Contract cleaners and site managers of warehouses, halls and shopping centres can't find enough people for night floor cleaning. They need an autonomous floor scrubber-dryer that wets, scrubs and dries a hard floor in one pass. One operator fills it, empties it and changes its worn parts, then leaves it to work. The operator also guides it by hand while a new site is mapped, and must be able to push it away when it has no power.

The buyer is a specialist maker of cleaning machines who sells through dealers. Dealers service the robot on site with hand tools, so wear parts and electrics must be easy to reach. A small team builds it, and large injection moulds are out of reach.

The robot works indoors at 5 to 40 °C, on wet floors with detergent, among shelves and people. A stop button must halt all driving and cleaning. If the nose touches something, forward travel must stop.

| Need | Target or limit |
|---|---|
| Yearly volume | 300 |
| Clean water / waste water | 70 L / 50 L |
| Run time per charge, economy setting | 3.4 h |
| Scrubbed path | at least 530 mm |
| Travel speed | at least 1.0 m/s |
| Length × width × height, straight ahead | at most 1,300 × 1,050 × 1,350 mm |
| Dry mass, for tail lifts | at most 220 kg |
| Aisle in which it turns round | at most 1.9 m |
| Ramp with both tanks full | 5 % |
| Floor waves to follow while cleaning | 8 mm up or down |
| Emptying | by gravity, over a basin rim 450 mm high |
| Brushes and wiping rubbers | changed without tools |
| Existing site charger | 24 V nominal, 40 A |

# The design

**1. The heaviest moment comes after a refill.** Clean water can be topped up before the waste is emptied, so I design for 190 kg dry plus 120 kg of water, 310 kg in all. On a 5 % ramp that needs 310 × 9.81 × 0.05 = 152 N, plus about 61 N of rolling drag at 2 %: 213 N.

**2. Turning in a 1.9 m aisle.** Two driven rear wheels steer by their difference in speed, and a twin-wheel castor 686 mm ahead carries the nose. The robot turns about the middle of its axle. Its farthest point, the bumper's corner, is 822 mm away, so it needs 1.64 m. A steered nose wheel with 45° of lock would need about 2.4 m. With 90° of lock it could turn on the spot, but it would then have to drive as well, with two motors in the nose.

Each wheel is 200 mm across, on a bought 24 V, 300 W gearmotor with a brake.
- Thrust: 20 N m rated at each wheel gives 2 × 20 / 0.1 = 400 N against 213 N.
- Speed: 115 rpm gives 1.2 m/s.
- Key: the 60 N m peak puts 4,800 N on it, or 94 MPa on 17 × 3 mm of the aluminium hub.
- Pushing: a latching lever on each brake frees the wheel without power.

The castor wheels are 75 mm. A 100 mm wheel on the same 30 mm trail would sweep about 85 mm, and the nose cover stands 79 mm ahead of the swivel. The price is poor step climbing.

**3. A 530 mm path in a short machine.** Two 305 mm discs stand 286 mm apart across and 110 mm apart along. Together they scrub 591 mm, and their tracks overlap by 19 mm, so no strip is missed. Two 254 mm discs with that overlap reach only 489 mm. One 530 mm disc would add 115 mm of length and use up most of the slack; its drag would also twist the robot to one side. Two discs that turn opposite ways largely cancel that.

About 27 kg rests on the brushes, an estimate still to be tested. At a friction of 0.4 and a mean radius of 0.12 m, each disc needs 132 × 0.4 × 0.12 = 6.3 N m. The motors give 14 N m at 210 rpm.

**4. Brushes that stay flat as they wear.** The deck hangs on a parallelogram of 180 mm links. On a single pivot 255 mm ahead of its middle, 10 mm of wear would tilt it by 2.2°, which is 12 mm across a disc. An actuator works a 90 mm lever. The deck and its lift weigh about 31 kg, so lifting takes 304 × 180 / 90 = 608 N of the actuator's 1,500 N. The actuator's rear pin lies in a slot of 15 mm travel. The deck therefore floats 15 mm up or down under its own weight.

**5. A squeegee that follows turns.** The curved squeegee trails from a pin ahead of the axle and swings 18° each way. Its rear wiper spans about 900 mm, 155 mm beyond the brushes' path on each side, to catch water in bends. End rollers meet walls before the rubber does. A spherical bearing lets it roll with the floor. Its own actuator lifts about 13 kg at 320 mm, through a lever of 128 mm: 319 N of 1,500 N. This rear pin has a slot too. Straight ahead it gives at least 10 mm up or down, even at the wiper's ends. In bends the ends rise and fall unequally, and the bearing's roll has to make up the difference.

**6. Waste above, clean water below.** The waste tank's outlet lies 556 mm above the floor and empties over a 450 mm rim. On the frame, at 288 mm, it couldn't. The clean tank sits low, close to the drive axle. Both are rotationally moulded in HDPE, which needs no large injection mould and leaves no long seams to leak.

The waste tank works under vacuum. With a blocked hose, 0.17 bar over the 340 × 240 mm inside the lid's seal pulls 1.4 kN. Hence an 8 mm wall, channels down the front, a sunk throat round the mouth and ribs under the lid. The clean tank has 5 mm walls. Threaded inserts in such mouldings stray by about 1 %, so M8 screws pass 14 mm holes under 24 mm washers.

**7. A frame that locates itself.** A 6 mm top plate carries the tanks, battery and electronics. Two 8 mm rails under it hold the drives, and hangers stand in slots in it. With about 90 kg on a wheel whose middle is 47 mm from the rail's middle, the rail bends with 41 N m. At its weakest section, through the 62.4 mm pilot hole, that is 63 MPa. S235 yields at 235 MPa. That is at rest: jolts, and fatigue at the hole and welds, are still to be worked out.

**8. Power in a dry front bay.** The charger fixes 24 V. A 25.6 V, 100 Ah iron-phosphate pack weighs 23 kg and lasts 100 / 29 = 3.4 h in the economy setting if fully drained. Lead-acid of that capacity weighs about 60 kg and would take the robot to some 227 kg. A fan blows 60 m³/h of filtered air in, so damp air stays out. The bay's 250 W then warm it by about 13 K.

**9. Stopping.** The button opens the main contactor and disables the motor drives, and the wheel brakes close. A contact strip inside the rubber bumper bars forward travel but lets the robot back off. Lidars, depth cameras and ultrasonic sensors steer it round obstacles.

**10. Bought parts and lines.** Motors, actuators, castors, blower, pump, valves, battery, motor controllers and sensors are bought. The console's loom runs along the left rail and the water hoses lie mainly on the right-hand side. Leads to the removable front shell hang in loops.

**Making**
- Tanks, lid and console: rotationally moulded HDPE.
- Front shell and fascia: vacuum-formed ABS, 2.5 mm.
- Camera bezel and other small covers: injection-moulded ABS.
- Frame, deck and brackets: laser-cut S235, bent, welded and powder coated. Pivot holes are finished after welding, in line.
- Squeegee beam, walls, bands and castor brackets: stainless 304, for detergent.
- Wheel rims and brush hubs: turned aluminium.
- Bumper: EPDM cured onto a steel strip.

**Assembly**
1. Weld and coat the frame; bolt on the tanks.
2. Fit castor, drives and the squeegee's lift arm.
3. Build the deck on a bench and pin it to its hangers.
4. Fit pump, valve, filter and wheels.
5. Fit the electronics panel, blower and battery.
6. Fit base cover and bumper, then the front shell with its sensors.
7. Fit console, drain hose and lid.
8. Attach brushes, skirts and squeegee; test the stop circuit and run wet.

For service, the front shell lifts off after four screws and its plugs.

**Check against the brief**
- 300 a year: no large injection mould is needed; build time to be tested.
- Water: met. The clean tank encloses over 80 L; the waste switch trips at 50 L. A full clean tank can therefore outlast the waste tank.
- Run time: not shown. 3.4 h by current draw leaves no reserve for ageing; the draw has to be measured, then cut or matched by a larger pack. At full power it is 2.1 h.
- Path: met, 591 mm.
- Speed: met, 1.2 m/s.
- Size: met, about 1,150 × 926 × 1,220 mm.
- Dry mass: 190 kg by estimate, to be weighed.
- Turning: met, 1.64 m.
- Ramp: met on thrust; grip on a wet ramp to be tested.
- Floor waves: met straight ahead, 15 mm at the deck and 10 mm at the wiper's ends. To be tested in bends, and where a wave lifts only one brush, since the deck can't roll. If the other then leaves the floor, the deck's links must let it roll.
- Emptying: met, from 556 mm.
- Tool-free changes: met. Brushes twist out; thumb screws and wing nuts free the wipers.
- Charger: the socket and its leads take 24 V and 40 A, but the 40 A fuse has no margin for hours at that current in a warm bay: a larger one must be matched to leads and socket. Whether the charger's voltage curve suits an iron-phosphate pack is to be asked of the buyer and tested.
- Hall at 5 to 40 °C: at 40 °C the bay reaches about 53 °C; battery and electronics to be checked against their ratings, above all for charging, and tested at both ends.
- Wet floors and detergent: seals and coatings to be tested.
- Drying in one pass: to be tested.
- Service with hand tools: to be tried on the first robot.
- Guiding by hand: provided by two grips and a speed dial, to be tested.
- Pushing without power: provided by the brake levers, to be tested.
- Stop button: provided, to be tested.
- Nose contact: missed above the bumper, which senses only between 52 and 76 mm from the floor. Edges that overhang it are left to the cameras and ultrasonic sensors. That isn't enough: before release, the base cover and front shell must yield to a push at any height and trip the bumper's stop channel. Their travel, and a steady seat for the sensors they carry, have to be worked out.

Three weak spots stay open. The small castor can stall at a square 10 mm step when creeping with full tanks. The buyer has to say whether sites have such steps; if so, they need ramps, or the nose needs room for a larger castor. The waste tank's flat flanks and underside may draw in by 20 to 30 mm when the hose is blocked, an estimate to be tested; ribs there, or a valve that limits the vacuum, must be worked out before release. The third is the gravest among people: the lidars aren't safety-rated, so protection on contact rests on the bumper. Before release, safety-rated laser scanners must replace the two low lidars and stop the wheels before the nose reaches anyone. The lidars' slot, about 310 mm up, looks over a person lying on the floor, so room for the scanners must be found lower in the nose; how far they must look follows from the braking distance, still to be measured. The model has none of these changes yet: it still shows a waste tank without those ribs or that valve, the two low lidars, and a base cover and front shell that don't yield or trip the stop channel.

design.py (build123d, millimetres) builds the pieces and their assembly, and ends with product, the parts list, where each made piece names the folder of its shop programs. Its other words: bodies: what moves as one, the first standing still; joins: how the copies of a body hold; joints: a tree, each at 0 in the pose drawn; stops: copies that meet at the end of a range; loops: pins that close a linkage; rolls: how it runs on the floor; cables: drawn only; order: each copy with the way it comes from, and how far; show: about six seconds of the product at work; along: threaded on before the wire is fixed; carries: the load of its use; yearly: how many are made in a year; spec: the ratings, loads, sizes and flows of such a product; drives: what moves each axis; tools: tool points with their payload. Part 1 of 6:

FILE: design.py
"""Autonomous floor scrubber-dryer. It faces -y, and the origin lies on the floor under the middle of the drive axle.

Outlines are lists of (u, v) or (u, v, corner radius): (y, z) in side view, (x, z) in front view, (x, y) from above.
"""
import math
from functools import cache

from build123d import *


SIDES = (-1, 1)  # right, left
CUT, KEEP = Mode.SUBTRACT, Mode.INTERSECT
UP, DOWN, FORE, AFT, LEFT, RIGHT = (Vector(v) for v in ((0, 0, 1), (0, 0, -1), (0, -1, 0), (0, 1, 0), (1, 0, 0), (-1, 0, 0)))
CLEAR = {3: 3.4, 4: 4.5, 5: 5.5, 6: 6.6, 8: 9}  # clearance holes, ISO 273 medium
PITCH = {3: 0.5, 4: 0.7, 5: 0.8, 6: 1, 8: 1.25, 10: 1.5, 12: 1, 22: 1.5, 30: 1.5}
INSERT = {5: (8, 16, 12), 6: (10, 16, 12), 8: (12, 18, 15)}  # heat-set inserts: thread -> diameter over the knurl, depth of the blind pocket, and of the thread
INSERT_FLANGE = (20, 1)  # the M8 inserts have a flush flange, on which the piece with the wide hole bears, so their screws don't draw them out
KNURL, INSERT_BITE = (1.6, 0.4), 0.5  # pitch and depth; the pockets are so much under the knurl, and the melt fills its teeth and grooves
ROTO_HOLE, WIDE_WASHER = 14, 2  # an M8 screw into a rotational moulding has 3 of play all round under a 24 mm washer, since its insert strays by 1 %
SKIN, PLATE, LUG = 2, 4, 8  # steel for covers, structure and pivots

# Tanks
HALF, FRAME_TOP, FRAME_T = 300, 288, 6
TANK_FRONT, TANK_REAR, WASTE_REAR, CLEAN_EDGE, WASTE_EDGE, RECESS_EDGE = -491, 148, 92, 10, 12, 10
CLEAN_WALL, WASTE_WALL = 5, 8  # with its hose blocked the waste tank bears 0.17 bar of vacuum, three times that at work: its front wall then gives 3
WASTE_PARTING, RIB_DRAFT, RECESS_DRAFT = 810, 1.5, 1  # its mould parts at this height; ribs and hose recess are open at both ends, and widen from there up and down
RIBS, RIB_FLOOR, RIB_DEPTH, RIB_FLANK = (-74, 44), 44, 64, 10  # V-sided channels down the front wall, which stiffen it and take spilt water off its top
SEAT_RIB_X, SEAT_RIB_W, SEAT_RIB_DEPTH, SEAT_RIB_R, SEAT_RIB_PLAY = 110, 56, 36, 14, 7  # two more, in which ridges of the console lie
FLOOR_Z, FLOOR_FALL, SUMP_X, SUMP_W = 590, 3, -155, 70  # the waste tank's floor is moulded with it, and falls so many degrees from both sides to the drain
FOOT_WALL, FOOT_EDGE, FOOT_REAR = 5, 8, -278  # it stands on a dry foot, a moulding of its own that carries its flanks on down, with a seam
FOOT_BOLTS = [(-15, -412), (220, -412)]  # up into the tank's floor, through holes in the foot's sole
GROOVE_X = 262  # bottom of the groove between the two tanks
GROOVE = [(WASTE_REAR, 714), (-256, 620, 160), (-384, FRAME_TOP)]
SHOULDER = [(WASTE_REAR, 642), (-200, 565, 100), (-345, FRAME_TOP)]
BROW = 70  # the waste tank's lower edge stands this far off the groove
BELLY = [GROOVE[0], (*GROOVE[1][:2], GROOVE[1][2] - 8), (GROOVE[2][0] - 2, FRAME_TOP)]
REAR_SLOPE = [(TANK_REAR, 640), GROOVE[0]]
FENDER_DEPTH = 12
FENDER_RIM = [(128, 240), (128, 540, 20), (-106, 492, 80), (-216, 240)]
FENDER_FLOOR = [(100, 240), (100, 452, 10), (-106, 412, 60), (-180, 240)]
FENDER_PAD = [(140, 230), (140, 446), (-112, 396, 50), (-170, 230)]
VALVE_POCKET, TAP_AT = (-215, -298, 342), (-333, 315)  # the pocket's inner wall, rear wall and roof; the outlet in it
TANK_TOP = [(-97, 1120), (-412, 1079, 100), (TANK_FRONT, 1026)]
CONSOLE_SEAT = [(WASTE_REAR, 835), (55, 835), (-97, 1020)]
HOSE_RECESS, HOSE_STEP, HOSE_END = (-464, -406), (850, 884, 18), 522  # its front and rear edge; between these heights it widens so much; its round end in the foot
HOSE_FLOOR, HOSE_FLANKS = -262, (25, 5)  # its walls close in by these degrees, so that the fin ahead of it is 45 thick at the root
HOSE_X, HOSE_Y, HOSE_D, HOSE_BEND, CLIP_Z = -289, -432, 40, 70, 952
DRAIN_Z, DRAIN_D, DRAIN_FLANGE, DRAIN_TAIL, DRAIN_BEAD = 556, 32, (52, 4), 40, (34.4, 8)  # the elbow under the sump, and its beaded tail for a 32 mm hose
PLAQUE, PLAQUE_DEPTH, CLEAN_PLAQUE, WASTE_PLAQUE, LID_PLAQUE = (32, 32, 3), 0.4, (-270, 317), (-355, 1015), (-274, -446)  # sunk fields for pictograms, on the right
MOUTH, MOUTH_AT = (312, 212, 30), 156  # under the lid, and its middle from the rear edge of the tank's top
THROAT, OPENING = 40, (264, 184, 9)  # the mouth is sunk so deep, as a stiff frame under the seal; what is cut out of its floor
SEAL, SEAL_T, SEAL_GROOVE = (340, 240, 12), 8, 2.5  # inner width and length, band; the vacuum draws the lid down and squeezes it 31 %
BASKET, BASKET_AT, BASKET_FLANGE, POCKET, BAFFLE_GAP = (260, 120, 170, 1.2), 25, 12, 3, 12  # its flanges lie in pockets in the throat's floor, and its baffle ends so far under the mouth
PIPES = {"Inlet pipe": (40, 360, 47), "Air pipe": (40, 139, 36), "Standpipe": (40, 110, 110), "Down pipe": (40, 45, 45),
         "Filler neck": (50, 35, 25), "Outlet pipe": (16, 22 + CLEAN_WALL, 22)}  # diameter, length, outside
PIPE_WALL, INLET_Z, FILLER_X = 3, 757, -110
RETURN_BEND, BEND_SOCKET = 35, 20  # a bend on the standpipe turns its mouth down, over the float
CAGE_CATCH = (6, 8)  # the float cage's catch holes, and their distance from the down pipe's end
BALL_D, BALL_SEAT, CAGE_LENGTH = 50, (34, 3), 100  # the float; its seat's bore, and distance from the pipe's end
LEVEL_HOLE, CLEAN_LOW, WASTE_FULL = 22, (40, 320), 806  # the float switches, at the last 8 L and at 50 L
CLEAN_FEET, WASTE_FEET = [(190, 100), (190, -110)], [(190, -440)]
STRAP_X, STRAP_HOLE = 200, 42

# Lid and console
CHEEK_X, HEAD_X = 303, 232
LID_WALL, LID_EDGE, LID_GAP, LID_REAR = 4, 7, 3, -99
LID_TOP, LID_BEVEL = [(116, 1191, 4), (10, 1191, 400), (-425, 1136, 120), (-489, 1093)], (228, 0.46)  # the bevel's start and slope
LID_RIBS, LID_RIB, LID_RIB_DRAFT = (-88, 0, 88), (44, 224, 32), 10  # moulded up into the underside, inside the seal, against the vacuum: width, length, depth
HINGE_Y, HINGE_Z, HINGE_D, TONGUE_X, LID_OPENS = 132, 1204, 32, 120, 100
LEAF_HOLES, HOUSING_HOLES = [(15, 30), (100, 36)], (29, 10)  # ahead of and under the axis; from the lid's side and to each side of the axis
HINGE_PLATE, HINGE_PLATE_SCREW = (20, 134, 17, 8), 120  # under the console's top: width, reach ahead of and behind the axis, thickness
CONSOLE_TOP, CONSOLE_BEVEL, CONSOLE_WALL = 1186, (218, 0.6), 6
SCREEN_SLOPE = [(228, 1185), (345, 1040)]
CONSOLE = [(-96, 1018.8), (-96, CONSOLE_TOP), (154, CONSOLE_TOP, 8), (168, 1204, 16), (212.7, 1204, 30), (*SCREEN_SLOPE[1], 24), (322, 993, 24), (228, 995, 12), (135, 837), (53.4, 837)]
CHEEK_REAR = [(56, 1150), (104, 840)]
WELL = (128, 160)  # the closed recess that the lid's tongue lies in: half width, rear; its floor drains onto the tank
GRIP_RECESS, GRIP_DEPTH, GRIP_DRAFT = [(244, 1120, 18), (176, 1098, 18), (228, 1036, 18), (326, 1016, 18)], 40, 5  # the fingers curl round the rim behind it
CUP_WALL, CUP_FLANGE = 3, 5  # the console's mould opens upward, so each pocket is a cup that is welded in
GRIP_SWITCH, GRIP_AT, GRIP_PEGS, PEG_D = (62, 26, 12), (48, 21), 20, 8  # a trigger on the pocket's rear wall: along it, and under the console's side
VENT_AT, BEACON_AT = (-55, 1072), (180, -22)
LOOM_PORT, LOOM_CLIPS, P_CLIP = (110, 111), [(WASTE_REAR, 765), (TANK_REAR, 580), (TANK_REAR, 340)], (16, 10.3, 15.5)  # bore, its height, and the screw's offset
SCREEN, SCREEN_AT, SCREEN_HOLES = (180, 104, 8), 80, (198, 100)  # 7 inch panel
STOP_AT, KEY_AT, REVERSE_AT, DIAL_AT, PANEL_HOLE = (165, 70), (-138, 115), (138, 115), (-200, 50), 22.5  # across and down the slope; 22 mm panel holes, IEC 60947-5-1
CONSOLE_BOLTS, ACCESS_HOLE = [(172, 30), (172, 147), (50, 116)], 26  # across and up its seat; the outer ones are reached through plugs, the inner through the screen's window
POD_AT, POD_TURN, POD_RIDGE, POD_BASE, POD_HALF = (-16, 943), 53, (59, 35), 72, 106
POD_CAMERA, POD_SCREWS, POD_WALL = (132, 44), 45, 4

# Front shell, fascia and bezel
SHELL_REAR, SHELL_FOOT, SHELL_WALL = -494, 329, 2.5
NOSE = [(-766, 300), (-714, 525, 300), (-676, 971, 150), (-470, 1105)]
CREASE_X, CREASE = 290, [(-695, 300), (-645, 950, 110), (-470, 1066)]
NOSE_BEVEL, SHELL_TAPER, SHELL_LEAN = 0.58, 3, 0.8
WINDOW = [(212, 1200), (212, 530, 150), (168, 416, 30)]  # half the fascia's opening
FASCIA_WALL, FASCIA_LAP, FASCIA_BLEND, BOND = 2.5, 8, 12, 0.1
CAMERA_HOLE = [(56, 1074, 10), (56, 818, 10)]  # in the fascia, behind the bezel
SPINE_Y, SPINE, WING = -706, [(56, 800), (30, 510), (14, 488)], [(176, 884), (176, 817), (56, 797)]
WING_ROOF = [(260, -674), (58, -703)]
SPINE_LIGHT, WING_LIGHT, GUIDE_T = (650, 250, 10), (157, 855, 96, 13), 4  # middle, length and width of the slots
BEZEL = [(102, 1200), (108, 897, 20), (60, 808, 12)]  # half its outline
BEZEL_WALL, BEZEL_RISE, BEZEL_REAR, CROWN_X, CROWN_FOOT, CROWN_TOP = 2.5, 7, -499, 82, 952, 1112
BEZEL_COVE, BEZEL_CREASE = BEZEL_WALL / 2, 40  # the radius of its inside corners, where walls turn by more than these degrees
DRAFT, DRAFT_FROM = 1, -680  # the bezel leaves its mould forward; its outlines hold at this y
CROWN = [(-735, 523), (-696, 990, 90), (-470, 1150)]
HOOD = [(-640, 912), (-691, 906, 4), (-711, 884, 5), (-727, 852, 5), (-708, 814, 5), (-640, 812)]
TOP_LIDAR, LIDAR_CONE, LIDAR_BOLTS = (0, -564, 1076), (72, 54, 57), 22
FAIRING = [(12, 1124, 6), (27, 1085)]  # it runs straight back to leave the mould
DEPTH_CAMERA, DEPTH_EARS, CAMERA_BOSS, EYE_D = (80, 22, 22), 46, 10, 12
FLAP, SOCKET_HOLE, FLAP_AT = (108, 120, 18), 30.5, (86, 284)  # its middle: from the shell's rear edge and foot
FLAP_STUDS, STUD_D, FLAP_FOLD = (30, 50), 6, 39  # the flap hangs on two studs, and folds up at a groove under them
FAN, FAN_HOLES, FAN_AT, VENT_HOLE = (120, 25), 52.5, (76, 530), 48  # on the shell's left side; it blows 60 m3/h of filtered air in, so damp air stays out and the bay's 250 W warm it by 13 K
GRILLE_DEPTH, LOUVRES, FILTER_MAT = 17, (12, 8, 12), (96, 6)  # the louvres overlap and shed spray outward: count, pitch, width
SPLASH_FOOT = 988  # a wall shuts the shell's back down to here, behind the panel's edge
SHELL_BRACKET, SHELL_BRACKET_AT = (70, 42, 160), 71
SHELL_HOOK, SHELL_HOOK_AT, HOOK_GAP = (30, 74, 80, 62), 44, 3  # width, reach, glued leg, and the place of its locating pin

# Frame
SIDE_LINE = [(299, 138), (299, -150, 3), (287, -168, 3), (299, -200, 3), (299, -350, 3), (264, -386, 3), (299, TANK_FRONT)]
SIDE_EDGE = [(138, 300), (138, 210, 14), (20, 206), (-92, 150, 4), (-114, 150, 10), (-141, 207, 8), (-204, 207, 20), (-250, 217), (-500, 217), (-500, 300)]  # level across the folds
TIE_DOWN = (85, 241, 50, 28)
RAIL_X, RAIL_T = 236, 8
RAIL = [(120, FRAME_TOP - FRAME_T), (120, 236, 10), (62, 200, 20), (62, 42, 20), (-62, 42, 20), (-62, 200, 20), (-110, 236, 30), (-580, 236, 20), (-620, 100, 10), (-690, 100), (-690, FRAME_TOP - FRAME_T)]
RAIL_PORT, LOOM_HOLE, TAP_HOLE, PLATE_GROMMET = (-610, 250), (205, -552), (-254, TAP_AT[0]), 40
TIE_HOLES, EXHAUST_HOLE = [(y, 259) for y in (-150, -300, -450)], (203, -679)  # for cable ties; for the blower's hose
TRAY, TRAY_Z, TRAY_RIB = [(RAIL_X, -630), (RAIL_X, -728, 5), (185, -763, 20)], 100, 38  # its front edge backs the base cover above the bumper
GUSSET, GUSSET_Y = (165, 240), -106  # its foot at the side plate and at the rail
BASE_LINE, BASE_FOOT, BASE_TOP = [(299, SHELL_REAR), (291, -696, 9), (188, -766, 25)], 54, 298
BASE_EDGE = [(-480, 217), (-528, 214, 40), (-552, 180, 60), (-592, 54)]
RIM_INNER, RIM_PAD_AT, PAD_HOLES = [(248, SHELL_REAR), (248, -679), (187, -721, 2 * SKIN)], (140, -742), 22
SILL, SILL_ENDS = (FRAME_TOP + 0.5, 345), (49, 14)  # a wall on the rim's inner edge shuts the bay behind the lidars' slot; it ends so far from the corner, at the lidar
BUMPER, BUMPER_END, BUMPER_SCREWS = (34, 24, 52), -590, (-117, 0, 117)  # depth, height, underside
BACKING_H, BACKING_SCREWS = 20, ((112, 178), (28, 92))  # the rubber is cured onto a steel strip, which every screw holds; more of them from inside, along the side and the corner
EDGE_CHANNEL, CONTACT_STRIP, EDGE_LEAD = (12, 7, 20), (6, 16), 134  # the bumper is a safety edge, whose lip swings in onto a contact strip: the channel's place, width and height
EDGE_LEDGE, NOSE_LEDGES = (10, 3.5, 3), (55, 160)  # the strip lies captive on ledges, at each inner screw and along the nose: length, width and height
SONAR, SONAR_Z, SONAR_FRONT, SONAR_CORNER, SONAR_SIDE, SONAR_REAR = (48, 22), 240, 95, 38, 94, -253
LAMP, LAMP_Z, LAMP_BEZEL = (44, 24), 168, (86, 48, 8)
LOW_LIDAR, LIDAR_D, LIDAR_HOLES = (252, -660), 58, 14

# Wheels
WHEEL_D, WHEEL_W, WHEEL_X, RIM_D, RIM_DISH = 200, 46, 264, 176, (150, 16)
AXLE_Z, AXLE_D, AXLE_KEY = WHEEL_D / 2, 25, (8, 7, 25, 3.3)  # key to DIN 6885 A, and the hub's keyway depth
COVER, COVER_T, COVER_BOLTS = [(0, 22), (29.5, 22, 3), (30.5, 8, 3), (68, 4, 10), (74, 0, 4), (87, 0)], 1.5, 82  # its inside: radius, height
COVER_RAYS, RAY_CUT, HUB_CAP = (12, 36, 64), (3, 0.4), (54, 21, 32)  # grooves: count, from and to; their cutter and depth; the cap, its screws' radius, and the hole under it
DRIVE_PILOT, DRIVE_HOLES, MOTOR_RISE = 62, 36, 95
CASTOR_Y, CASTOR_TRAIL, CASTOR_D, CASTOR_HOLES = -686, 30, 75, (42, 28)

# Scrub deck
DECK_Y, DECK_TOP, DECK_HALF, DECK_FRONT = -300, 90, 302, -224  # its front from its middle
DECK_T = 6  # the deck weighs on its brushes with 27 kg
DECK_LOBE, DECK_NOTCH = (155, 160), (108, 170)  # its round ends: centre and radius; room for the squeegee's hangers
BRUSH_AT, BRUSH_D, BRUSH_FOOT, BRUSH_H, BRUSH_LUGS = [(-143, -70), (143, 40)], 305, 15, 55, 30  # 12 inch discs, staggered so that their tracks overlap by 19
BRUSH_WELL, WELL_OUTLET = (48, 72, 82), 10  # radii of the well's inner wall, lip and outer wall; the water is flung under the lip
SPINDLE_D, SPINDLE_KEY, SPINDLE_PILOT, SPINDLE_BOLTS, NOZZLE_AT = 20, (6, 6, 20, 2.8), 50, 42, (30, 55)  # key to DIN 6885 A; the nozzle lies inboard and ahead
HUB_FOOT, HUB_H, HUB_D, HUB_SPIGOT, HUB_FLANGE = 58, 26, 40, 12, (84, 6)
KEYHOLE, LUG_PLAY, LUG_SEAT, PLUNGER_AT = (16.5, 12, 34), 0.8, 0.6, 32  # a bayonet for either sense: entry, slot, and degrees to each end, where the lug's head clicks into its seat
DECK_PIVOT, LINK_RISE, LINK_LENGTH, LINK_X, LINK_DROP = (-555, 160), 60, 180, 60, 15
SHAFT_AT, SHAFT_D, HORN_RISE, DECK_ANCHOR = 60, 25, 90, -356
HORN_KNEE = (10, 30)  # behind and under its tip: the horn is cranked round the collar of the actuator, when that is drawn right in
KNOB_AT, KNOB_SLEEVE, TAB_AT, TAB_W, TAB_TOP = (270, 130), 30, 128, 54, 140
SKIRT, SKIRT_X, SKIRT_FLOAT, SKIRT_PIN_Z, SKIRT_HOLES = (-220, 248), 323, 20, 130, 107
BLADE_T, STRIP_FOOT, STRIP_HOLE_Z, SKIRT_PIN_HOLE = 4, 48, 68, 5.1
FRONT_SKIRT, FRONT_HOLES = (636, 62, 82), 145  # length, and the strip's edges
DECK_ROLLER, DECK_ROLLER_X, POST_H = (80, 24), 293, 24

# Squeegee
BEAM_CENTRE, BEAM_R, BEAM_TOP, BEAM_T, BEAM_HALF = -1145, 1360, 65, 8, 18.8  # the arc's centre, front radius, and half angle
FRONT_BAND, REAR_BAND, WALL_T, CHANNEL, BAND_FOOT, WIPER_H = 4, 2, 3, 20, 18, 56
BEAM_HOLE_Z = WIPER_H / 2  # a wiper goes in either way up and either way round, so all its four edges are used
THUMB_AT, THUMB_SCREW, THUMB_SLOT = (3.7, 11, 18.3), (5, 35, 12, 20), (30, 13)  # thumb screws draw the front band on from behind: degrees to each side; thread, length, head
STUD_AT, WELD_STUD, STUD_SLOT = (0, 6.5, 13, 16.8), (5, 16), (18, 7)  # wing nuts hold the rear band, so each wiper is changed alone, without tools
CHANNEL_AT, PLUG_FOOT, PLUG_HALF = FRONT_BAND + BLADE_T + WALL_T, 8, 14  # air sweeps in under the end plugs
REAR_FACE, SLEEVE_D = CHANNEL_AT + CHANNEL + WALL_T, 8
BEAM_W = REAR_FACE + BLADE_T + REAR_BAND
END_ROLLER, END_ROLLER_AT, FORK_AT, BRACKET_AT = (100, 19.5), 17.4, 3.3, (10.2, 12.6)  # places on the beam, in degrees; the rollers stand 12 beyond the wipers
TAIL_CASTOR, TAIL_D, TAIL_TRAIL, TAIL_H, SPOUT = (258, 290), 40, 16, 55, (40, 1.5, 45)  # 40 mm suction cuff
SPOUT_LEAN, SUCTION_BOW = 15, [(326, 390), (274, 575)]  # the spout leans back into the hose's bow, which reaches the squeegee at its lowest and bends on over 3.5 diameters when that is raised
LIFT_PIVOT, LIFT_X, LIFT_ANGLE, LIFT_PIN_Y, LIFT_ANCHOR = (-105, 100), 83, 11, 65, -78
SWING_Y, SWING_HALF, SWING_ANGLE, LIFT_BASE = -60, 18, 18, (-82, 85, 55)
SWING_STOP, STOP_D, STOP_THREAD = 75, 20, 8  # the arm meets the buffers from the side, so they have a steel core, which keeps the beam off the tyres
SWING_BEARING, SWING_RING, ROLL_ANGLE = (10, 16, 19, 9, 6), 1.4, 4.6  # spherical bearing GE 10, ISO 12240-1: bore, ball, outside, widths; the squeegee rolls with the floor until its pads tilt tight
SWING_PRESS, SWING_SHOULDER = 0.03, (17, 18.5, 118)  # its seat is reamed so much under size, down to a shoulder that bears the raised squeegee: its bore, and the drill and point that leave it

# Actuators and pivots
ACTUATOR_IN, ACTUATOR_STROKE, ACTUATOR_NECK, EYE, LUG_RISE, PIN_HOLE = 171, 50, 30, 10.5, 28, 6.3
FLOAT = 15  # each actuator's rear pin lies in a slot of this travel, so that deck and squeegee follow the floor under their own weight
BUSH_SEAT, BUSH_GAP, PIVOT_LENGTH = 12, 2, 12  # reamed seat of a 10 x 12 flanged bush; a link's distance from its hanger, and its screw's shoulder, which leave 1 of play a side for the welding
TENON = (30, 5, 0.3)  # hangers and towers stand in slots, are welded in a jig, and are then drilled in line: width, length, play

# Front bay
PANEL_Y, PANEL_T, PANEL_HALF, PANEL_TOP, PANEL_FOOT = -498, 4, 245, 1000, [(-150, -518), (0, -518), (150, -518)]
PANEL_TIES, TIE_SLOT, PANEL_EAR = [(-224, 968), (224, 968)], (24, ROTO_HOLE), (42, 66)  # the slots take 8 up or down
BATTERY, BATTERY_Y, BATTERY_STRAP, BATTERY_STOP = (360, 150, 235), -608, (50, 196, 15), (200, 14)
BATTERY_PLAY, BATTERY_PAD, PAD_SQUEEZE = 0.8, (40, 46, 6), 1.8
BLOWER_AT, BLOWER_EARS, BLOWER_OUTLET = (150, 860), 82, (30, -120, 34)
BLOWER_MOUNT, PANEL_PLAY = (20, 20), 9  # the blower stands on the waste tank on three rubber mounts; they and the air pipe pass the panel with so much room all round
COLLAR, COLLAR_SQUEEZE, AIR_HOLE = 5, (1, 0.5), 44  # the foam ring round the air pipe: its width, and what it gives inside and outside
MODULES = {"Traction drive": (-160, 605, 130, 100, 36), "Cleaning drive": (0, 605, 130, 100, 36), "Contactor": (122, 600, 50, 60, 55), "Fuse": (202, 600, 40, 80, 30),
           "Key relay": (216, 705, 28, 30, 30), "Converter": (110, 715, 70, 70, 30), "Safety relay": (5, 715, 80, 45, 60), "Computer": (-115, 880, 180, 125, 55), "Inertial unit": (75, 335, 40, 36, 16)}  # x, z, width, height, depth
BOARD, BOARD_RADIUS, BOARD_AT, BOARD_HOLES, STANDOFF, LEVEL_PORT_AT = (150, 100, 1.6), 3, (-155, 735), (70, 45), 8, (-60, 790)
SOCKETS, SOCKET_Y = {"pump and valve": (-52, -1), "right sensors": (-27, -1), "drives": (-5, -1), "left sensors": (17, -1), "clean level": (35, -1), "supply": (52, -1), "fan": (-57, 1),
                     "right wing": (-45, 1), "spine": (-33, 1), "left wing": (-21, 1), "safety relay": (-6, 1), "console": (14, 1), "waste level": (35, 1), "computer": (52, 1)}, 42  # on the board: x, and the lower or upper row
WET_PARTS, WET_HOLES = {"Solenoid valve": (-95, -665), "Pump": (145, -665)}, 16
FILTER_AT, FILTER_EARS = (-130, 96), 36  # it hangs in the open under the frame's rear edge, where a hand unscrews its bowl


# ---------------------------------------------------------------- features that the pieces share


def profile(points, plane=Plane.XY):
    """A closed outline through (u, v) or (u, v, corner radius)."""
    with BuildSketch() as sketch:
        Polygon(*[p[:2] for p in points], align=None)
        for u, v, radius in (p for p in points if len(p) == 3 and p[2]):
            fillet(sketch.vertices().sort_by_distance((u, v, 0))[0], radius)
    return plane * sketch.sketch


def side_view(points, x=0):
    return profile(points, Plane.YZ.offset(x))


def front_view(points, y=0):
    return profile(points, Plane.XZ.offset(-y))


def top_view(points, z=0):
    return profile(points, Plane.XY.offset(z))


def both_halves(points):
    return [*points, *[(-p[0], *p[1:]) for p in reversed(points)]]


def beside(points, by):
    """The open line moved square to itself, to its left; corner radii follow."""
    ways = [(Vector(*b[:2]) - Vector(*a[:2])).normalized() for a, b in zip(points, points[1:])]
    line = []
    for p, a, b in zip(points, [ways[0], *ways], [*ways, ways[-1]]):
        q = Vector(*p[:2]) + Vector(-a.Y - b.Y, a.X + b.X) * (by / (1 + a.dot(b)))
        line.append((q.X, q.Y, p[2] - by * math.copysign(1, a.cross(b).Z) if len(p) == 3 and p[2] else 0))
    return line


def longer(points, first, last):
    """The open line run on past both ends."""
    ends = [Vector(*a[:2]) + (Vector(*a[:2]) - Vector(*b[:2])).normalized() * by for a, b, by in ((points[0], points[1], first), (points[-1], points[-2], last))]
    return [(ends[0].X, ends[0].Y), *points[1:-1], (ends[1].X, ends[1].Y)]


def strip(points, thickness):
    """The section of bent sheet, whose middle runs through the points."""
    return beside(points, thickness / 2) + beside(points, -thickness / 2)[::-1]


def seat(at, way=UP, across=None):
    """A place whose z points along way."""
    return Location(Plane(at, across or (LEFT if abs(Vector(way).normalized().X) < 0.8 else AFT), way))


def along(start, end, distance, x=0):
    """A place on a line of the side view, whose z points to the line's left."""
    a, b = Vector(x, *start[:2]), Vector(x, *end[:2])
    return seat(a + (b - a).normalized() * distance, LEFT.cross(b - a))


def way_of(place):
    return Plane(place).z_dir


def mirrored(place):
    """The same place on the other side."""
    plane = Plane(place)
    return seat(*(Vector(-v.X, v.Y, v.Z) for v in (plane.origin, plane.z_dir)), Vector(plane.x_dir.X, -plane.x_dir.Y, -plane.x_dir.Z))


def both(*places):
    """Places on the left side, each after its twin on the right."""
    return [p for place in places for p in (mirrored(place), place)]


def slab(sketch, way, length, mode=Mode.ADD):
    extrude(sketch, length, dir=way, mode=mode)


def block(xs, ys, zs, mode=Mode.ADD):
    with Locations((sum(xs) / 2, sum(ys) / 2, sum(zs) / 2)):
        Box(abs(xs[1] - xs[0]), abs(ys[1] - ys[0]), abs(zs[1] - zs[0]), mode=mode)


def rod(at, way, d, length, mode=Mode.ADD):
    add(Solid.make_cylinder(d / 2, length, Plane(at, z_dir=way)), mode=mode)


def holes(places, d, depth):
    """Holes that go from each place against its z."""
    add([place * Solid.make_cylinder(d / 2, depth + 0.5, Plane.XY.offset(-depth)) for place in places], mode=CUT)


def cutouts(sketch, places, depth, mode=CUT, above=0.5):
    for place in places:
        extrude(place * Pos(0, 0, above) * sketch, depth + above, dir=-way_of(place), mode=mode)


def pad(width, height, radius):
    with BuildSketch() as sketch:
        RectangleRounded(width, height, radius)
    return sketch.sketch


def oval(width, height):
    with BuildSketch() as sketch:
        SlotOverall(width, height)
    return sketch.sketch


def disc(d):
    with BuildSketch() as sketch:
        Circle(d / 2)
    return sketch.sketch


def lever(*eyes):
    """The outline round eyes (x, y, radius)."""
    with BuildSketch() as sketch:
        for (x, y, r), (u, v, s) in zip(eyes, eyes[1:]):
            turn, lean = math.atan2(v - y, u - x), math.acos((r - s) / math.hypot(u - x, v - y))
            touch = lambda cx, cy, radius, k: (cx + radius * math.cos(turn + k * lean), cy + radius * math.sin(turn + k * lean))
            Polygon(touch(x, y, r, -1), touch(u, v, s, -1), touch(u, v, s, 1), touch(x, y, r, 1), align=None)
        for x, y, r in eyes:
            with Locations((x, y)):
                Circle(r)
    return sketch.sketch


def turned(points, mode=Mode.ADD):
    """A section (radius, height) revolved about z."""
    revolve(front_view(points), Axis.Z, mode=mode)


def ruled(*sketches):
    return Solid.make_loft([s.face().outer_wire() for s in sketches], ruled=True)


def inset(points, by):
    """The closed outline moved inward."""
    turn = sum(a[0] * b[1] - a[1] * b[0] for a, b in zip(points, [*points[1:], points[0]]))
    return beside([points[-1], *points, points[0]], math.copysign(1, turn) * by)[1:-1]


def pair(solid):
    return [solid, solid.mirror(Plane.YZ)]


def sharp_edges(solid, outside=True, least=3):
    """The outside, or the inside, corners of a solid that turn by more than so many degrees."""
    sides = {}
    for face in solid.faces():
        for edge in face.edges():
            sides.setdefault(edge, []).append(face)
    found = []
    for edge, faces in sides.items():
        a, b = (face.normal_at(edge @ 0.5) for face in (faces[0], faces[-1]))
        if a.get_angle(b) > least and solid.is_inside(edge @ 0.5 + (a - b).normalized() * 0.5) != outside:
            found.append(edge)
    return found


def soften(builder, radius, wall=0):
    """Rounds all corners of a moulded form, or those of the room inside its wall."""
    for outside, r in ((False, min(radius, RECESS_EDGE) + wall), (True, max(radius - wall, min(0.75 * wall, 4.4)))):  # the melt gathers in the corners
        if corners := sharp_edges(builder.part.solid(), outside):
            fillet(corners, r)


# ---------------------------------------------------------------- where the pieces lie


def sin(degrees):
    return math.sin(math.radians(degrees))


def cos(degrees):
    return math.cos(math.radians(degrees))


def tan(degrees):
    return math.tan(math.radians(degrees))


def lifted(places, by):
    return [place * Pos(0, 0, by) for place in places]


def ring(radius, count, z=0, start=0):
    return [Pos(radius * cos(start + 360 * k / count), radius * sin(start + 360 * k / count), z) for k in range(count)]


def corners(x, y, z=0):
    return [Pos(i * x, j * y, z) for j in SIDES for i in SIDES]


def ends(x, z=0):
    return [Pos(side * x, 0, z) for side in SIDES]


def on_each(places, pattern):
    return [place * spot for place in places for spot in pattern]


def on_base(start, end, distance, z):
    """A place on the base cover's outside, along one of its facets."""
    a, b = Vector(*start[:2], z), Vector(*end[:2], z)
    way = (b - a).normalized()
    return seat(a + way * distance + UP.cross(way) * SKIN / 2, UP.cross(way), -way)


def on_beam(degrees, z=BEAM_TOP):
    """A place over the middle of the squeegee's channel, from the centre of its arc."""
    radius = BEAM_R + CHANNEL_AT + CHANNEL / 2
    return Pos(radius * sin(degrees), radius * cos(degrees), z)


def on_rear_wall(angles):
    """Places on the back of the squeegee's channel, so many degrees to each side; their x points up."""
    return [seat((0, 0, BEAM_HOLE_Z), (sin(at), cos(at), 0), UP) * Pos(0, 0, BEAM_R + REAR_FACE) for at in sorted({side * at for side in SIDES for at in angles})]


def swung(point, pivot, degrees):
    return Vector(0, *pivot) + (point - Vector(0, *pivot)).rotate(Axis.X, degrees)


FLIP = Rot(180, 0, 0)
PLATE_Z = FRAME_TOP - FRAME_T

# Tanks, lid and console
FLOOR = [(SUMP_X + x, *rest) for x, *rest in both_halves([(-SUMP_W / 2 - 500, FLOOR_Z + 500 * tan(FLOOR_FALL)), (-SUMP_W / 2, FLOOR_Z, 200)])]
FLOOR_INSERTS = [seat((x, y, FLOOR_Z + (x - FLOOR[2][0]) * tan(FLOOR_FALL)), (sin(FLOOR_FALL), 0, -cos(FLOOR_FALL))) for x, y in FOOT_BOLTS]
SOLE_HOLES = [bolt * Pos(0, 0, (bolt.position.Z - FRAME_TOP) / cos(FLOOR_FALL) + 1) for bolt in FLOOR_INSERTS]
SUMP_SEAT, TAIL_SEAT = seat((SUMP_X, HOSE_Y, FLOOR_Z), DOWN, RIGHT), seat((HOSE_X + HOSE_BEND + DRAIN_TAIL, HOSE_Y, DRAIN_Z), RIGHT, AFT)
STANDPIPE_AT = Vector(BLOWER_AT[0], TANK_FRONT + PIPES["Air pipe"][1] - PIPES["Air pipe"][2], BLOWER_AT[1])
BEND_SEAT = Pos(STANDPIPE_AT + UP * PIPES["Standpipe"][2])
PIPE_SEATS = {"Inlet pipe": seat((0, WASTE_REAR, INLET_Z), AFT + DOWN),
              "Air pipe": seat((BLOWER_AT[0], TANK_FRONT, BLOWER_AT[1]), FORE), "Standpipe": seat(STANDPIPE_AT), "Down pipe": seat(BEND_SEAT.position + RIGHT * 2 * RETURN_BEND, DOWN),
              "Filler neck": along(*REAR_SLOPE[::-1], 46, FILLER_X), "Outlet pipe": seat((VALVE_POCKET[0], *TAP_AT), RIGHT, FORE)}
CAGE_SEAT = PIPE_SEATS["Down pipe"] * Pos(0, 0, PIPES["Down pipe"][2])
BALL_AT = CAGE_SEAT * Pos(0, 0, CAGE_LENGTH - BALL_D / 2)
BALL_RISE = CAGE_LENGTH - BALL_D / 2 - BALL_SEAT[1] - math.sqrt(BALL_D ** 2 - BALL_SEAT[0] ** 2) / 2
BLOWER_INSERTS = on_each([PIPE_SEATS["Air pipe"]], ring(BLOWER_EARS, 3))
MOUTH_SEAT = along(TANK_TOP[0], TANK_TOP[1], MOUTH_AT) * FLIP
THROAT_SEAT = Pos(0, 0, -THROAT) * MOUTH_SEAT
BASKET_SEAT = THROAT_SEAT * Pos(0, BASKET_AT, -POCKET)
LEVEL_SEATS = [seat((CLEAN_LOW[0], TANK_REAR, CLEAN_LOW[1]), AFT), seat((RIBS[0], TANK_FRONT + RIB_DEPTH, WASTE_FULL), FORE)]
CLEAN_INSERTS = both(*(seat((x, y, FRAME_TOP), DOWN) for x, y in CLEAN_FEET))
FOOT_INSERTS = both(*(seat((x, y, FRAME_TOP), DOWN) for x, y in WASTE_FEET))
STRAP_LOW = both(along(*REAR_SLOPE[::-1], STRAP_HOLE, STRAP_X))
STRAP_HIGH = both(seat((STRAP_X, WASTE_REAR, GROOVE[0][1] + STRAP_HOLE), AFT))
TIE_INSERTS = [seat((x, TANK_FRONT, z), FORE) for x, z in PANEL_TIES]
CONSOLE_INSERTS = both(*(along(*CONSOLE_SEAT[1:], up, x) * FLIP for x, up in CONSOLE_BOLTS))
ACCESS_PLUGS = [seat(Axis(bolt.position, way_of(bolt)).intersect(Plane(along(*SCREEN_SLOPE, 0))), way_of(along(*SCREEN_SLOPE, 0))) for bolt in CONSOLE_INSERTS if abs(bolt.position.X) > SCREEN[0] / 2]
CLIP_SEAT = seat((HOSE_FLOOR, HOSE_Y, CLIP_Z), RIGHT, FORE)
LOOM_SEATS = [seat((LOOM_PORT[0], y, z), AFT) for y, z in LOOM_CLIPS]
LOOM_INSERTS = on_each(LOOM_SEATS, [Pos(P_CLIP[2], 0)])
HINGES = both(seat((TONGUE_X, HINGE_Y, HINGE_Z), LEFT))
LEAF_INSERTS = both(*(HINGES[1] * Pos(-ahead, -down) for ahead, down in LEAF_HOLES))
HINGE_FEET = both(Pos(TONGUE_X + HOUSING_HOLES[0], HINGE_Y, CONSOLE_TOP))
HINGE_PLATE_HOLES = [Pos(0, -HINGE_PLATE_SCREW), *(Pos(0, side * HOUSING_HOLES[1]) for side in SIDES)]
SCREEN_SEAT = along(*SCREEN_SLOPE, SCREEN_AT)
STOP_SEAT, KEY_SEAT, REVERSE_SEAT, DIAL_SEAT = (along(*SCREEN_SLOPE, down, x) for x, down in (STOP_AT, KEY_AT, REVERSE_AT, DIAL_AT))
SCREEN_SCREWS = on_each([SCREEN_SEAT], corners(SCREEN_HOLES[0] / 2, SCREEN_HOLES[1] / 2))
BEACON_SEAT, LOOM_SEAT = Pos(*BEACON_AT, CONSOLE_TOP), seat((*LOOM_PORT, CONSOLE[-1][1]), DOWN)
PANEL_FITTINGS = [STOP_SEAT, KEY_SEAT, REVERSE_SEAT, DIAL_SEAT, BEACON_SEAT]
VENTS = both(seat((CHEEK_X - 5, *VENT_AT), LEFT))
CUP_SEAT = seat((HEAD_X, *GRIP_RECESS[0][:2]), LEFT, Vector(0, *GRIP_RECESS[3][:2]) - Vector(0, *GRIP_RECESS[0][:2]))  # its x runs along the rear wall
TRIGGER_SEAT = Rot(90 - GRIP_DRAFT, 0, 0) * Pos(GRIP_AT[0], -GRIP_AT[1])
GRIPS = both(CUP_SEAT * TRIGGER_SEAT)
GRIP_HOLES = on_each([TRIGGER_SEAT], [Pos(), *ends(GRIP_PEGS)])
POD_SEAT = seat((CHEEK_X, *POD_AT), LEFT, (0, cos(POD_TURN), -sin(POD_TURN)))
POD_FACE = along((0, 1.5), (POD_RIDGE[0], POD_RIDGE[1] + 1.5), 36)
POD_HOLES = [Pos(side * POD_SCREWS + 16, 42) for side in SIDES]
SIDE_CAMERAS = both(POD_SEAT * POD_FACE * Pos(16, 0))
POD_FEET = both(*(POD_SEAT * spot for spot in POD_HOLES))
POD_LEADS = both(POD_SEAT * Pos(16, 50))

# Front shell
SHELL_SIDE = seat((HALF, SHELL_REAR, SHELL_FOOT), (cos(SHELL_TAPER), -sin(SHELL_TAPER), sin(SHELL_LEAN)), (sin(SHELL_TAPER), cos(SHELL_TAPER), 0))
FLAP_SEAT = mirrored(SHELL_SIDE * Pos(-FLAP_AT[0], FLAP_AT[1]))
STUD_SPOTS = [Pos(side * FLAP_STUDS[0], FLAP_STUDS[1]) for side in SIDES]
FAN_SEAT = SHELL_SIDE * Pos(-FAN_AT[0], FAN_AT[1])
FAN_SCREWS = on_each([FAN_SEAT], corners(FAN_HOLES, FAN_HOLES))
BRACKET_FOOT = (SHELL_SIDE * Pos(-SHELL_BRACKET_AT, BASE_TOP - SHELL_FOOT, -SHELL_WALL - BOND)).position
SHELL_BRACKETS = both(seat((BRACKET_FOOT.X, BRACKET_FOOT.Y, BASE_TOP), UP, (sin(SHELL_TAPER), cos(SHELL_TAPER), 0)))
HOOK_TOP = (SHELL_SIDE * Pos(-SHELL_HOOK_AT, PANEL_TOP + PLATE + HOOK_GAP - SHELL_FOOT, -SHELL_WALL - BOND)).position
SHELL_HOOKS = both(seat(HOOK_TOP, UP, (sin(SHELL_TAPER), cos(SHELL_TAPER), 0)))
HOOK_PINS = on_each(SHELL_HOOKS, [Pos(0, SHELL_HOOK[3], -PLATE)])
EAR_BUSHES = [Pos(pin.position.X, pin.position.Y, PANEL_TOP) for pin in HOOK_PINS]
SIDE_PADS = on_each(SHELL_BRACKETS, [Pos(0, 28, FRAME_TOP - BASE_TOP)])
FRONT_PADS = both(Pos(*RIM_PAD_AT, FRAME_TOP))
FRONT_CAMERA, COLOUR_CAMERA = seat((0, -656, 987), FORE), seat((0, -681, 924), FORE)
DOWN_CAMERA = along(HOOD[4], HOOD[3], 22) * Pos(0, 0, -7) * Rot(0, 0, 180)
UP_CAMERA = along(*CROWN[1:], 92) * Pos(0, 0, -7)
CAMERA_FEET = on_each([place * FLIP for place in (FRONT_CAMERA, DOWN_CAMERA)], ends(DEPTH_EARS, CAMERA_BOSS))
LIDAR_SEAT = Pos(TOP_LIDAR) * Rot(DRAFT, 0, 0)
SPINE_SEAT = seat((0, SPINE_Y + FASCIA_WALL, SPINE_LIGHT[0]), AFT, UP)
WING_WAY = (Vector(*WING_ROOF[0]) - Vector(*WING_ROOF[1])).normalized()
WING_SEATS = both(seat(Vector(*WING_ROOF[1], WING_LIGHT[1]) + WING_WAY * (WING_LIGHT[0] - WING_ROOF[1][0]) + AFT * FASCIA_WALL, UP.cross(WING_WAY), WING_WAY))

# Base
NOSE_EDGE = [BASE_LINE[2], (-BASE_LINE[2][0], BASE_LINE[2][1])]
BASE_SONARS = both(on_base(*BASE_LINE[:2], SONAR_SIDE, SONAR_Z), on_base(*BASE_LINE[1:], SONAR_CORNER, SONAR_Z), on_base(*NOSE_EDGE, NOSE_EDGE[0][0] - SONAR_FRONT, SONAR_Z))
SIDE_SONARS = both(seat((HALF, SONAR_REAR, SONAR_Z), LEFT))
LAMPS = both(on_base(*BASE_LINE[1:], math.dist(BASE_LINE[1][:2], BASE_LINE[2][:2]) / 2, LAMP_Z))
BUMPER_Z = BUMPER[2] + BUMPER[1] / 2
BUMPER_HOLES = [on_base(*NOSE_EDGE, NOSE_EDGE[0][0] - x, BUMPER_Z) for x in BUMPER_SCREWS]
BACKING_HOLES = both(*(on_base(*BASE_LINE[k:k + 2], at, BUMPER_Z) for k, row in enumerate(BACKING_SCREWS) for at in row))
LEDGES = BACKING_HOLES + both(*(on_base(*NOSE_EDGE, NOSE_EDGE[0][0] - x, BUMPER_Z) for x in NOSE_LEDGES))
EDGE_PORT = on_base(*BASE_LINE[:2], EDGE_LEAD, BUMPER_Z)
LOW_LIDARS = both(seat((*LOW_LIDAR, FRAME_TOP), UP, AFT))

# Wheels
DRIVES = both(seat((RAIL_X, 0, AXLE_Z), LEFT))
WHEELS = lifted(DRIVES, WHEEL_X - RAIL_X)
AXLE_KEY_AT = WHEEL_X - RAIL_X + (RIM_DISH[1] + WHEEL_W) / 2 - 0.5
CASTOR = Pos(0, CASTOR_Y, TRAY_Z)
CASTOR_AXLE = seat((0, CASTOR_Y - CASTOR_TRAIL, CASTOR_D / 2), LEFT)

CASTOR_SCREWS = on_each([CASTOR * FLIP], corners(*CASTOR_HOLES, PLATE))

# Scrub deck
DECK = Pos(0, DECK_Y)
DECK_SIDES = [DECK * Rot(0, 0, 180), DECK]
SPINDLES = [DECK * Pos(*at, DECK_TOP) for at in BRUSH_AT]
HUBS = lifted(SPINDLES, HUB_FOOT - DECK_TOP)
BRUSHES = [place * Pos(0, 0, BRUSH_FOOT - DECK_TOP) * Rot(0, 0, side * KEYHOLE[2]) for side, place in zip(SIDES, SPINDLES)]  # the drive holds each in its catch
NOZZLES = [place * Pos(-side * NOZZLE_AT[0], -NOZZLE_AT[1]) for side, place in zip(SIDES, SPINDLES)]
LINK_TILT = -math.degrees(math.asin(LINK_DROP / LINK_LENGTH))
LINK_WAY = Vector(0, cos(LINK_TILT), sin(LINK_TILT))
DECK_PIN = Vector(0, *DECK_PIVOT) + LINK_WAY * LINK_LENGTH
SHAFT_SEAT = seat(Vector(0, *DECK_PIVOT) + LINK_WAY * SHAFT_AT, LEFT)
HORN_TIP, DECK_REAR_PIN = Vector(0, DECK_PIVOT[0], DECK_PIVOT[1] + HORN_RISE), Vector(0, DECK_ANCHOR, PLATE_Z - LUG_RISE)
ARM_PIVOTS = both(seat((LINK_X, *DECK_PIVOT), LEFT), seat(DECK_PIN + LEFT * LINK_X, LEFT))  # on the hangers, then on the towers
LINK_PIVOTS = [Pos(0, 0, LINK_RISE) * place for place in ARM_PIVOTS]
DECK_OUT = (HORN_TIP - DECK_REAR_PIN).length - ACTUATOR_IN  # how far the rod stands out as drawn
DECK_STROKE = [-DECK_OUT, ACTUATOR_STROKE - DECK_OUT]
HORN_AT_WORK = swung(HORN_TIP, DECK_PIVOT, -math.degrees(math.asin((BRUSH_FOOT + LINK_DROP) / LINK_LENGTH)) - LINK_TILT)
DECK_AT_WORK = (HORN_AT_WORK - DECK_REAR_PIN - FORE * FLOAT / 2).length - ACTUATOR_IN - DECK_OUT  # brushes on the floor, pin in the middle of its slot
KNOBS = on_each(DECK_SIDES, [Pos(KNOB_AT[0], side * KNOB_AT[1], DECK_TOP + PLATE) for side in SIDES])
POSTS = on_each(DECK_SIDES, [Pos(DECK_ROLLER_X, 0, DECK_TOP + PLATE)])
SKIRT_PINS = on_each(DECK_SIDES, [seat((DECK_HALF + 0.5, side * TAB_AT, SKIRT_PIN_Z), LEFT) for side in SIDES])
SKIRTS = both(seat((SKIRT_X, DECK_Y + sum(SKIRT) / 2, STRIP_HOLE_Z), LEFT))
SKIRT_ROW = [Pos(k * SKIRT_HOLES, 0) for k in range(-2, 3)]
FRONT_SKIRT_SEAT = seat((0, DECK_Y + DECK_FRONT, STRIP_HOLE_Z + 3), FORE)
FRONT_ROW = [Pos(k * FRONT_HOLES, 0) for k in range(-2, 3)]

# Squeegee
BEAM = Pos(0, BEAM_CENTRE)
SPOUT_SEAT = BEAM * on_beam(0) * Rot(-SPOUT_LEAN, 0, 0)
BEAM_ROW, STUD_ROW = on_rear_wall(THUMB_AT), on_rear_wall(STUD_AT)
CHANNEL_ROW = lifted(on_each([BEAM], BEAM_ROW), CHANNEL_AT - REAR_FACE)
END_ROLLERS, FORK_KNOBS = both(BEAM * on_beam(END_ROLLER_AT)), both(BEAM * on_beam(FORK_AT))
BRACKET_SCREWS = both(*(BEAM * on_beam(at) for at in BRACKET_AT))
TAILS = [Pos(side * TAIL_CASTOR[0], TAIL_CASTOR[1], TAIL_H) for side in SIDES]
TAIL_AXLES = on_each(TAILS, [seat((0, TAIL_TRAIL, TAIL_D / 2 - TAIL_H), LEFT)])
LIFT_PIVOTS = both(seat((LIFT_X, *LIFT_PIVOT), LEFT))
SWING_SEAT = Pos(0, SWING_Y, LIFT_BASE[2] + LUG)
SWING_CENTRE = Pos(0, SWING_Y, BEAM_TOP + LUG / 2)
BRIDGE_Z = BEAM_TOP + LUG + 2
LIFT_PIN, LIFT_REAR_PIN = Vector(0, LIFT_PIN_Y, BRIDGE_Z + LUG + LUG_RISE), Vector(0, LIFT_ANCHOR, PLATE_Z - LUG_RISE)
LIFT_LENGTH = (LIFT_PIN - LIFT_REAR_PIN).length
LIFT_STROKE = [LIFT_LENGTH - ACTUATOR_IN - ACTUATOR_STROKE, LIFT_LENGTH - (swung(LIFT_PIN, LIFT_PIVOT, LIFT_ANGLE) - LIFT_REAR_PIN).length]  # the rod draws in to lift
LIFT_AT_WORK = LIFT_LENGTH - (LIFT_PIN - LIFT_REAR_PIN - FORE * FLOAT / 2).length
BUFFERS = both(SWING_SEAT * Rot(0, 0, -SWING_ANGLE) * Pos(SWING_HALF + STOP_D / 2, SWING_STOP))
ACTUATORS = [seat(rear, tip - rear, turn * LEFT.cross(tip - rear)) for rear, tip, turn in ((DECK_REAR_PIN, HORN_TIP, -1), (LIFT_REAR_PIN, LIFT_PIN, 1))]
RODS = [place * Pos(0, 0, (tip - place.position).length - ACTUATOR_IN) for place, tip in zip(ACTUATORS, (HORN_TIP, LIFT_PIN))]
FLOAT_LUGS = both(*(seat(pin + FORE * FLOAT / 2 + LEFT * EYE, LEFT) for pin in (DECK_REAR_PIN, LIFT_REAR_PIN)))
EYE_PINS = [seat(pin + LEFT * (EYE + PLATE), LEFT) for pin in (DECK_REAR_PIN, HORN_TIP, LIFT_REAR_PIN, LIFT_PIN)]

# Front bay
on_panel = lambda x, z: seat((x, PANEL_Y - PANEL_T, z), FORE)
MODULE_SEATS = {name: on_panel(x, z) for name, (x, z, *_) in MODULES.items()}
module_ears = lambda width, height: corners(width / 2 + 6, height / 2 - 10) if width > 100 else ends(width / 2 + 6)
MODULE_SCREWS = [MODULE_SEATS[name] * spot for name, (_, _, width, height, _) in MODULES.items() for spot in module_ears(width, height)]
BOARD_POSTS = on_each([on_panel(*BOARD_AT)], corners(*BOARD_HOLES))
BLOWER = PIPE_SEATS["Air pipe"] * Pos(0, 0, BLOWER_MOUNT[1])
PANEL_FEET = [Pos(x, y, FRAME_TOP) for x, y in PANEL_FOOT]
BATTERY_SEAT = Pos(0, BATTERY_Y, FRAME_TOP)
BATTERY_FEET = on_each([BATTERY_SEAT], corners(*BATTERY_STRAP[1:]))
WET_SEATS = {name: Pos(x, y, TRAY_Z + LUG) for name, (x, y) in WET_PARTS.items()}
WET_SCREWS = on_each([place * FLIP for place in WET_SEATS.values()], ends(WET_HOLES, LUG))
FILTER_SEAT = seat((*FILTER_AT, PLATE_Z), DOWN, AFT)
FILTER_SCREWS = on_each([FILTER_SEAT], ends(FILTER_EARS, 3))
LEVEL_PORT = on_panel(*LEVEL_PORT_AT)


# ---------------------------------------------------------------- tanks, lid and console: rotationally moulded
# Each form gives the outside, or with a wall the room inside it.


def flank(inner, outer, wall):
    """All that lies under and behind the slope from the line inner, in the groove, to the line outer, on the tank's side."""
    sections = []
    for x in (GROOVE_X - 12, HALF + 8):
        k = (x - GROOVE_X) / (HALF - GROOVE_X)
        line = [tuple(u + (v - u) * k for u, v in zip(a, b)) for a, b in zip(inner, outer)]
        line = longer(beside(line, math.copysign(0.52 * wall, inner[0][1] - outer[0][1])), 160, 110)
        sections.append(side_view([*line, (line[-1][0], 60), (line[0][0], 60)], x - 0.85 * wall))
    return ruled(*sections)


def fender(wall):
    """The sunk arch in each side of the clean tank, with the pad that stands in it."""
    deep, face = HALF - FENDER_DEPTH - wall, HALF + 0.5 - wall
    dish = ruled(side_view(FENDER_FLOOR, deep), side_view(FENDER_RIM, face))
    boss = ruled(*(side_view(inset(FENDER_PAD, by + 0.36 * wall), x) for by, x in ((-17, deep - 1), (0, face + 1))))
    return pair((dish - boss).solid())


def insert_bosses(places, thread, wall):
    """The wall grows over pins in the mould, as closed bosses; the inserts are set in their pockets, and never meet the water."""
    d, length, _ = INSERT[thread]
    cover = wall + d / 19 if wall else 0  # the pins run hot, and gather melt
    r, tip = (d - INSERT_BITE) / 2 + cover, -length - cover
    foot = [(r + wall / 4, 1), (r + wall / 4, -wall), (r, -wall, wall / 8)] if wall else [(r, 1)]
    if thread == 8 and wall < WASTE_WALL:  # a collar on the pin forms the flange's recess, and a thin wall rises over it
        flange, sunk = INSERT_FLANGE
        foot = [(r + 2 * sunk, 1), (r + 2 * sunk, -wall), (r, -wall - sunk)] if wall else [(flange / 2, 1), (flange / 2, -sunk), (r, -sunk)]
    boss = turned_piece([(0, 1), *foot, (r, tip, r - 0.5), (0, tip)])
    add([place * boss for place in places], mode=CUT)


def plaque(at, wall):
    if not wall:
        cutouts(pad(*PLAQUE), [seat((-HALF, *at), RIGHT)], PLAQUE_DEPTH)


@cache
def clean_tank_form(wall=0):
    x, y, z = VALVE_POCKET
    with BuildPart() as tank:
        slab(side_view(inset([(TANK_REAR, FRAME_TOP), REAR_SLOPE[0], *GROOVE], wall), wall - HALF), LEFT, 2 * (HALF - wall))
        add(pair(Solid.make_box(60, 900, 900, Plane((GROOVE_X - 10, -600, 200))) - flank(GROOVE, SHOULDER, wall)), mode=CUT)
        block((-HALF - 9, x + wall), (-440, y + wall), (FRAME_TOP - 9, z + wall), CUT)
        soften(tank, CLEAN_EDGE, wall)
        add(fender(wall), mode=CUT)
        plaque(CLEAN_PLAQUE, wall)
        insert_bosses(CLEAN_INSERTS + STRAP_LOW, 8, wall)
        insert_bosses(LOOM_INSERTS[1:], 5, wall)
    return tank.part


def waste_body(wall):
    """The waste tank and its foot as one, before they are recessed and rounded."""
    with BuildPart() as body:
        slab(side_view(inset([*BELLY, (TANK_FRONT, FRAME_TOP), *TANK_TOP[::-1], *CONSOLE_SEAT[::-1]], wall), wall - HALF), LEFT, 2 * (HALF - wall))
        add(pair(flank(BELLY, beside(BELLY, -BROW), wall)), mode=CUT)
    return body.part


def under_floor(rise):
    line = beside(FLOOR, rise)
    with BuildPart() as room:
        slab(front_view([*line, (line[-1][0], 0), (line[0][0], 0)]), FORE, 600)
    return room.part


def waisted(at, draft, reach=340):
    """An upright line that leans by the draft, above and under the waste tank's parting."""
    return [(at + reach * tan(draft), WASTE_PARTING - reach), (at, WASTE_PARTING, 400), (at + reach * tan(draft), WASTE_PARTING + reach)]


def rib(wall):
    half = lambda depth: RIB_FLOOR / 2 + (RIB_DEPTH - depth) * tan(RIB_FLANK) + wall / cos(RIB_FLANK)
    with BuildPart() as core:
        add(ruled(*(front_view(both_halves(waisted(half(depth), RIB_DRAFT)), TANK_FRONT + depth) for depth in (-10, RIB_DEPTH + wall))))
        fillet([e for e in core.faces().sort_by(Axis.Y)[-1].edges() if abs(e.center().X) > 1], RECESS_EDGE + wall)
    return core.part


def hose_recess(wall):
    (low, high, wider), sections = HOSE_STEP, []
    for x in (-HALF - 10, HOSE_FLOOR + wall):
        front, rear = (waisted(y - side * (x + HALF) * tan(slope), side * RECESS_DRAFT) for y, side, slope in zip(HOSE_RECESS, SIDES, HOSE_FLANKS))
        step = [(rear[1][0] + (z - WASTE_PARTING) * tan(RECESS_DRAFT) + by, z, 30) for z, by in ((low, 0), (high, wider))]
        rear = [*rear[:2], *step, (rear[2][0] + wider, rear[2][1])]
        sections.append(side_view([*beside(front, wall / cos(HOSE_FLANKS[0])), *beside(rear[::-1], wall / cos(HOSE_FLANKS[1]))], x))
    return ruled(*sections)


@cache
def waste_tank_form(wall=0):
    with BuildPart() as seat_ribs:
        for side in SIDES:
            extrude(along(*CONSOLE_SEAT[1:], 120, side * SEAT_RIB_X) * Rot(90, 0, 0) * pad(SEAT_RIB_W + 2 * wall, 2 * (SEAT_RIB_DEPTH + wall), SEAT_RIB_R + wall), 200, both=True)
        block((-HALF, HALF), (CONSOLE_SEAT[2][0] - wall, WASTE_REAR), (CONSOLE_SEAT[0][1] - wall, 1100), KEEP)
    with BuildPart() as throat:
        slab(Pos(0, MOUTH_SEAT.position.Y, 1150) * pad(MOUTH[0] + 2 * wall, MOUTH[1] + 2 * wall, MOUTH[2] + wall), DOWN, 150)
        split(bisect_by=Plane(THROAT_SEAT).offset(-wall))
    with BuildPart() as tank:
        add(waste_body(wall))
        add([under_floor(wall), hose_recess(wall), *(Pos(x, 0) * rib(wall) for x in RIBS), seat_ribs.part, throat.part], mode=CUT)
        soften(tank, WASTE_EDGE, wall)
        plaque(WASTE_PLAQUE, wall)
        insert_bosses([*FLOOR_INSERTS, *STRAP_HIGH, *TIE_INSERTS, *CONSOLE_INSERTS], 8, wall)
        insert_bosses(BLOWER_INSERTS, 6, wall)
        insert_bosses([CLIP_SEAT, LOOM_INSERTS[0]], 5, wall)
    return tank.part


def hose_pocket(wall=0):
    """The hose recess ends in the foot, and runs on there to the sump."""
    front, rear = (y + side * (WASTE_PARTING - FLOOR_Z) * tan(RECESS_DRAFT) for y, side in zip(HOSE_RECESS, SIDES))
    rise = FLOOR_Z - HOSE_END
    lean = rise * tan(RIB_DRAFT)
    with BuildPart() as pocket:
        outline = [(front - lean, FLOOR_Z + rise), (front + lean, HOSE_END, 28), (rear - lean, HOSE_END, 28), (rear + lean, FLOOR_Z + rise)]
        slab(side_view(inset(outline, -wall), SUMP_X + SUMP_W + wall), RIGHT, HALF)
    return pocket.part


@cache
def foot_form(wall=0):
    with BuildPart() as foot:
        add(waste_body(wall))
        add(under_floor(-wall), mode=KEEP)
        split(bisect_by=Plane((0, FOOT_REAR - wall, 0), z_dir=FORE))
        add(hose_pocket(wall), mode=CUT)
        soften(foot, FOOT_EDGE, wall)
        insert_bosses(FOOT_INSERTS, 8, wall)
    return foot.part


def bevel(top, start, slope, wall, end=CHEEK_X + 5, lead=20):
    """What a bevel takes off both sides: all outside a line, drawn from rear to front, that falls away from x = start outward."""
    sections = []
    for x in (start - lead, end):
        line = longer(beside(top, slope * (x - start) + wall * math.hypot(1, slope)), 300, 200)
        sections.append(side_view([*line, (-900, line[-1][1]), (-900, 1450), (line[0][0], 1450)], x))
    return pair(ruled(*sections))


def lid_rib(x, wall):
    width, length, depth = LID_RIB
    level = lambda z, by: Pos(x, 0, LID_GAP + z) * pad(width + 2 * by, length + 2 * by, 16 + by)
    return MOUTH_SEAT * ruled(*(level(z, wall / cos(LID_RIB_DRAFT) - z * tan(LID_RIB_DRAFT)) for z in (-2, depth + wall)))
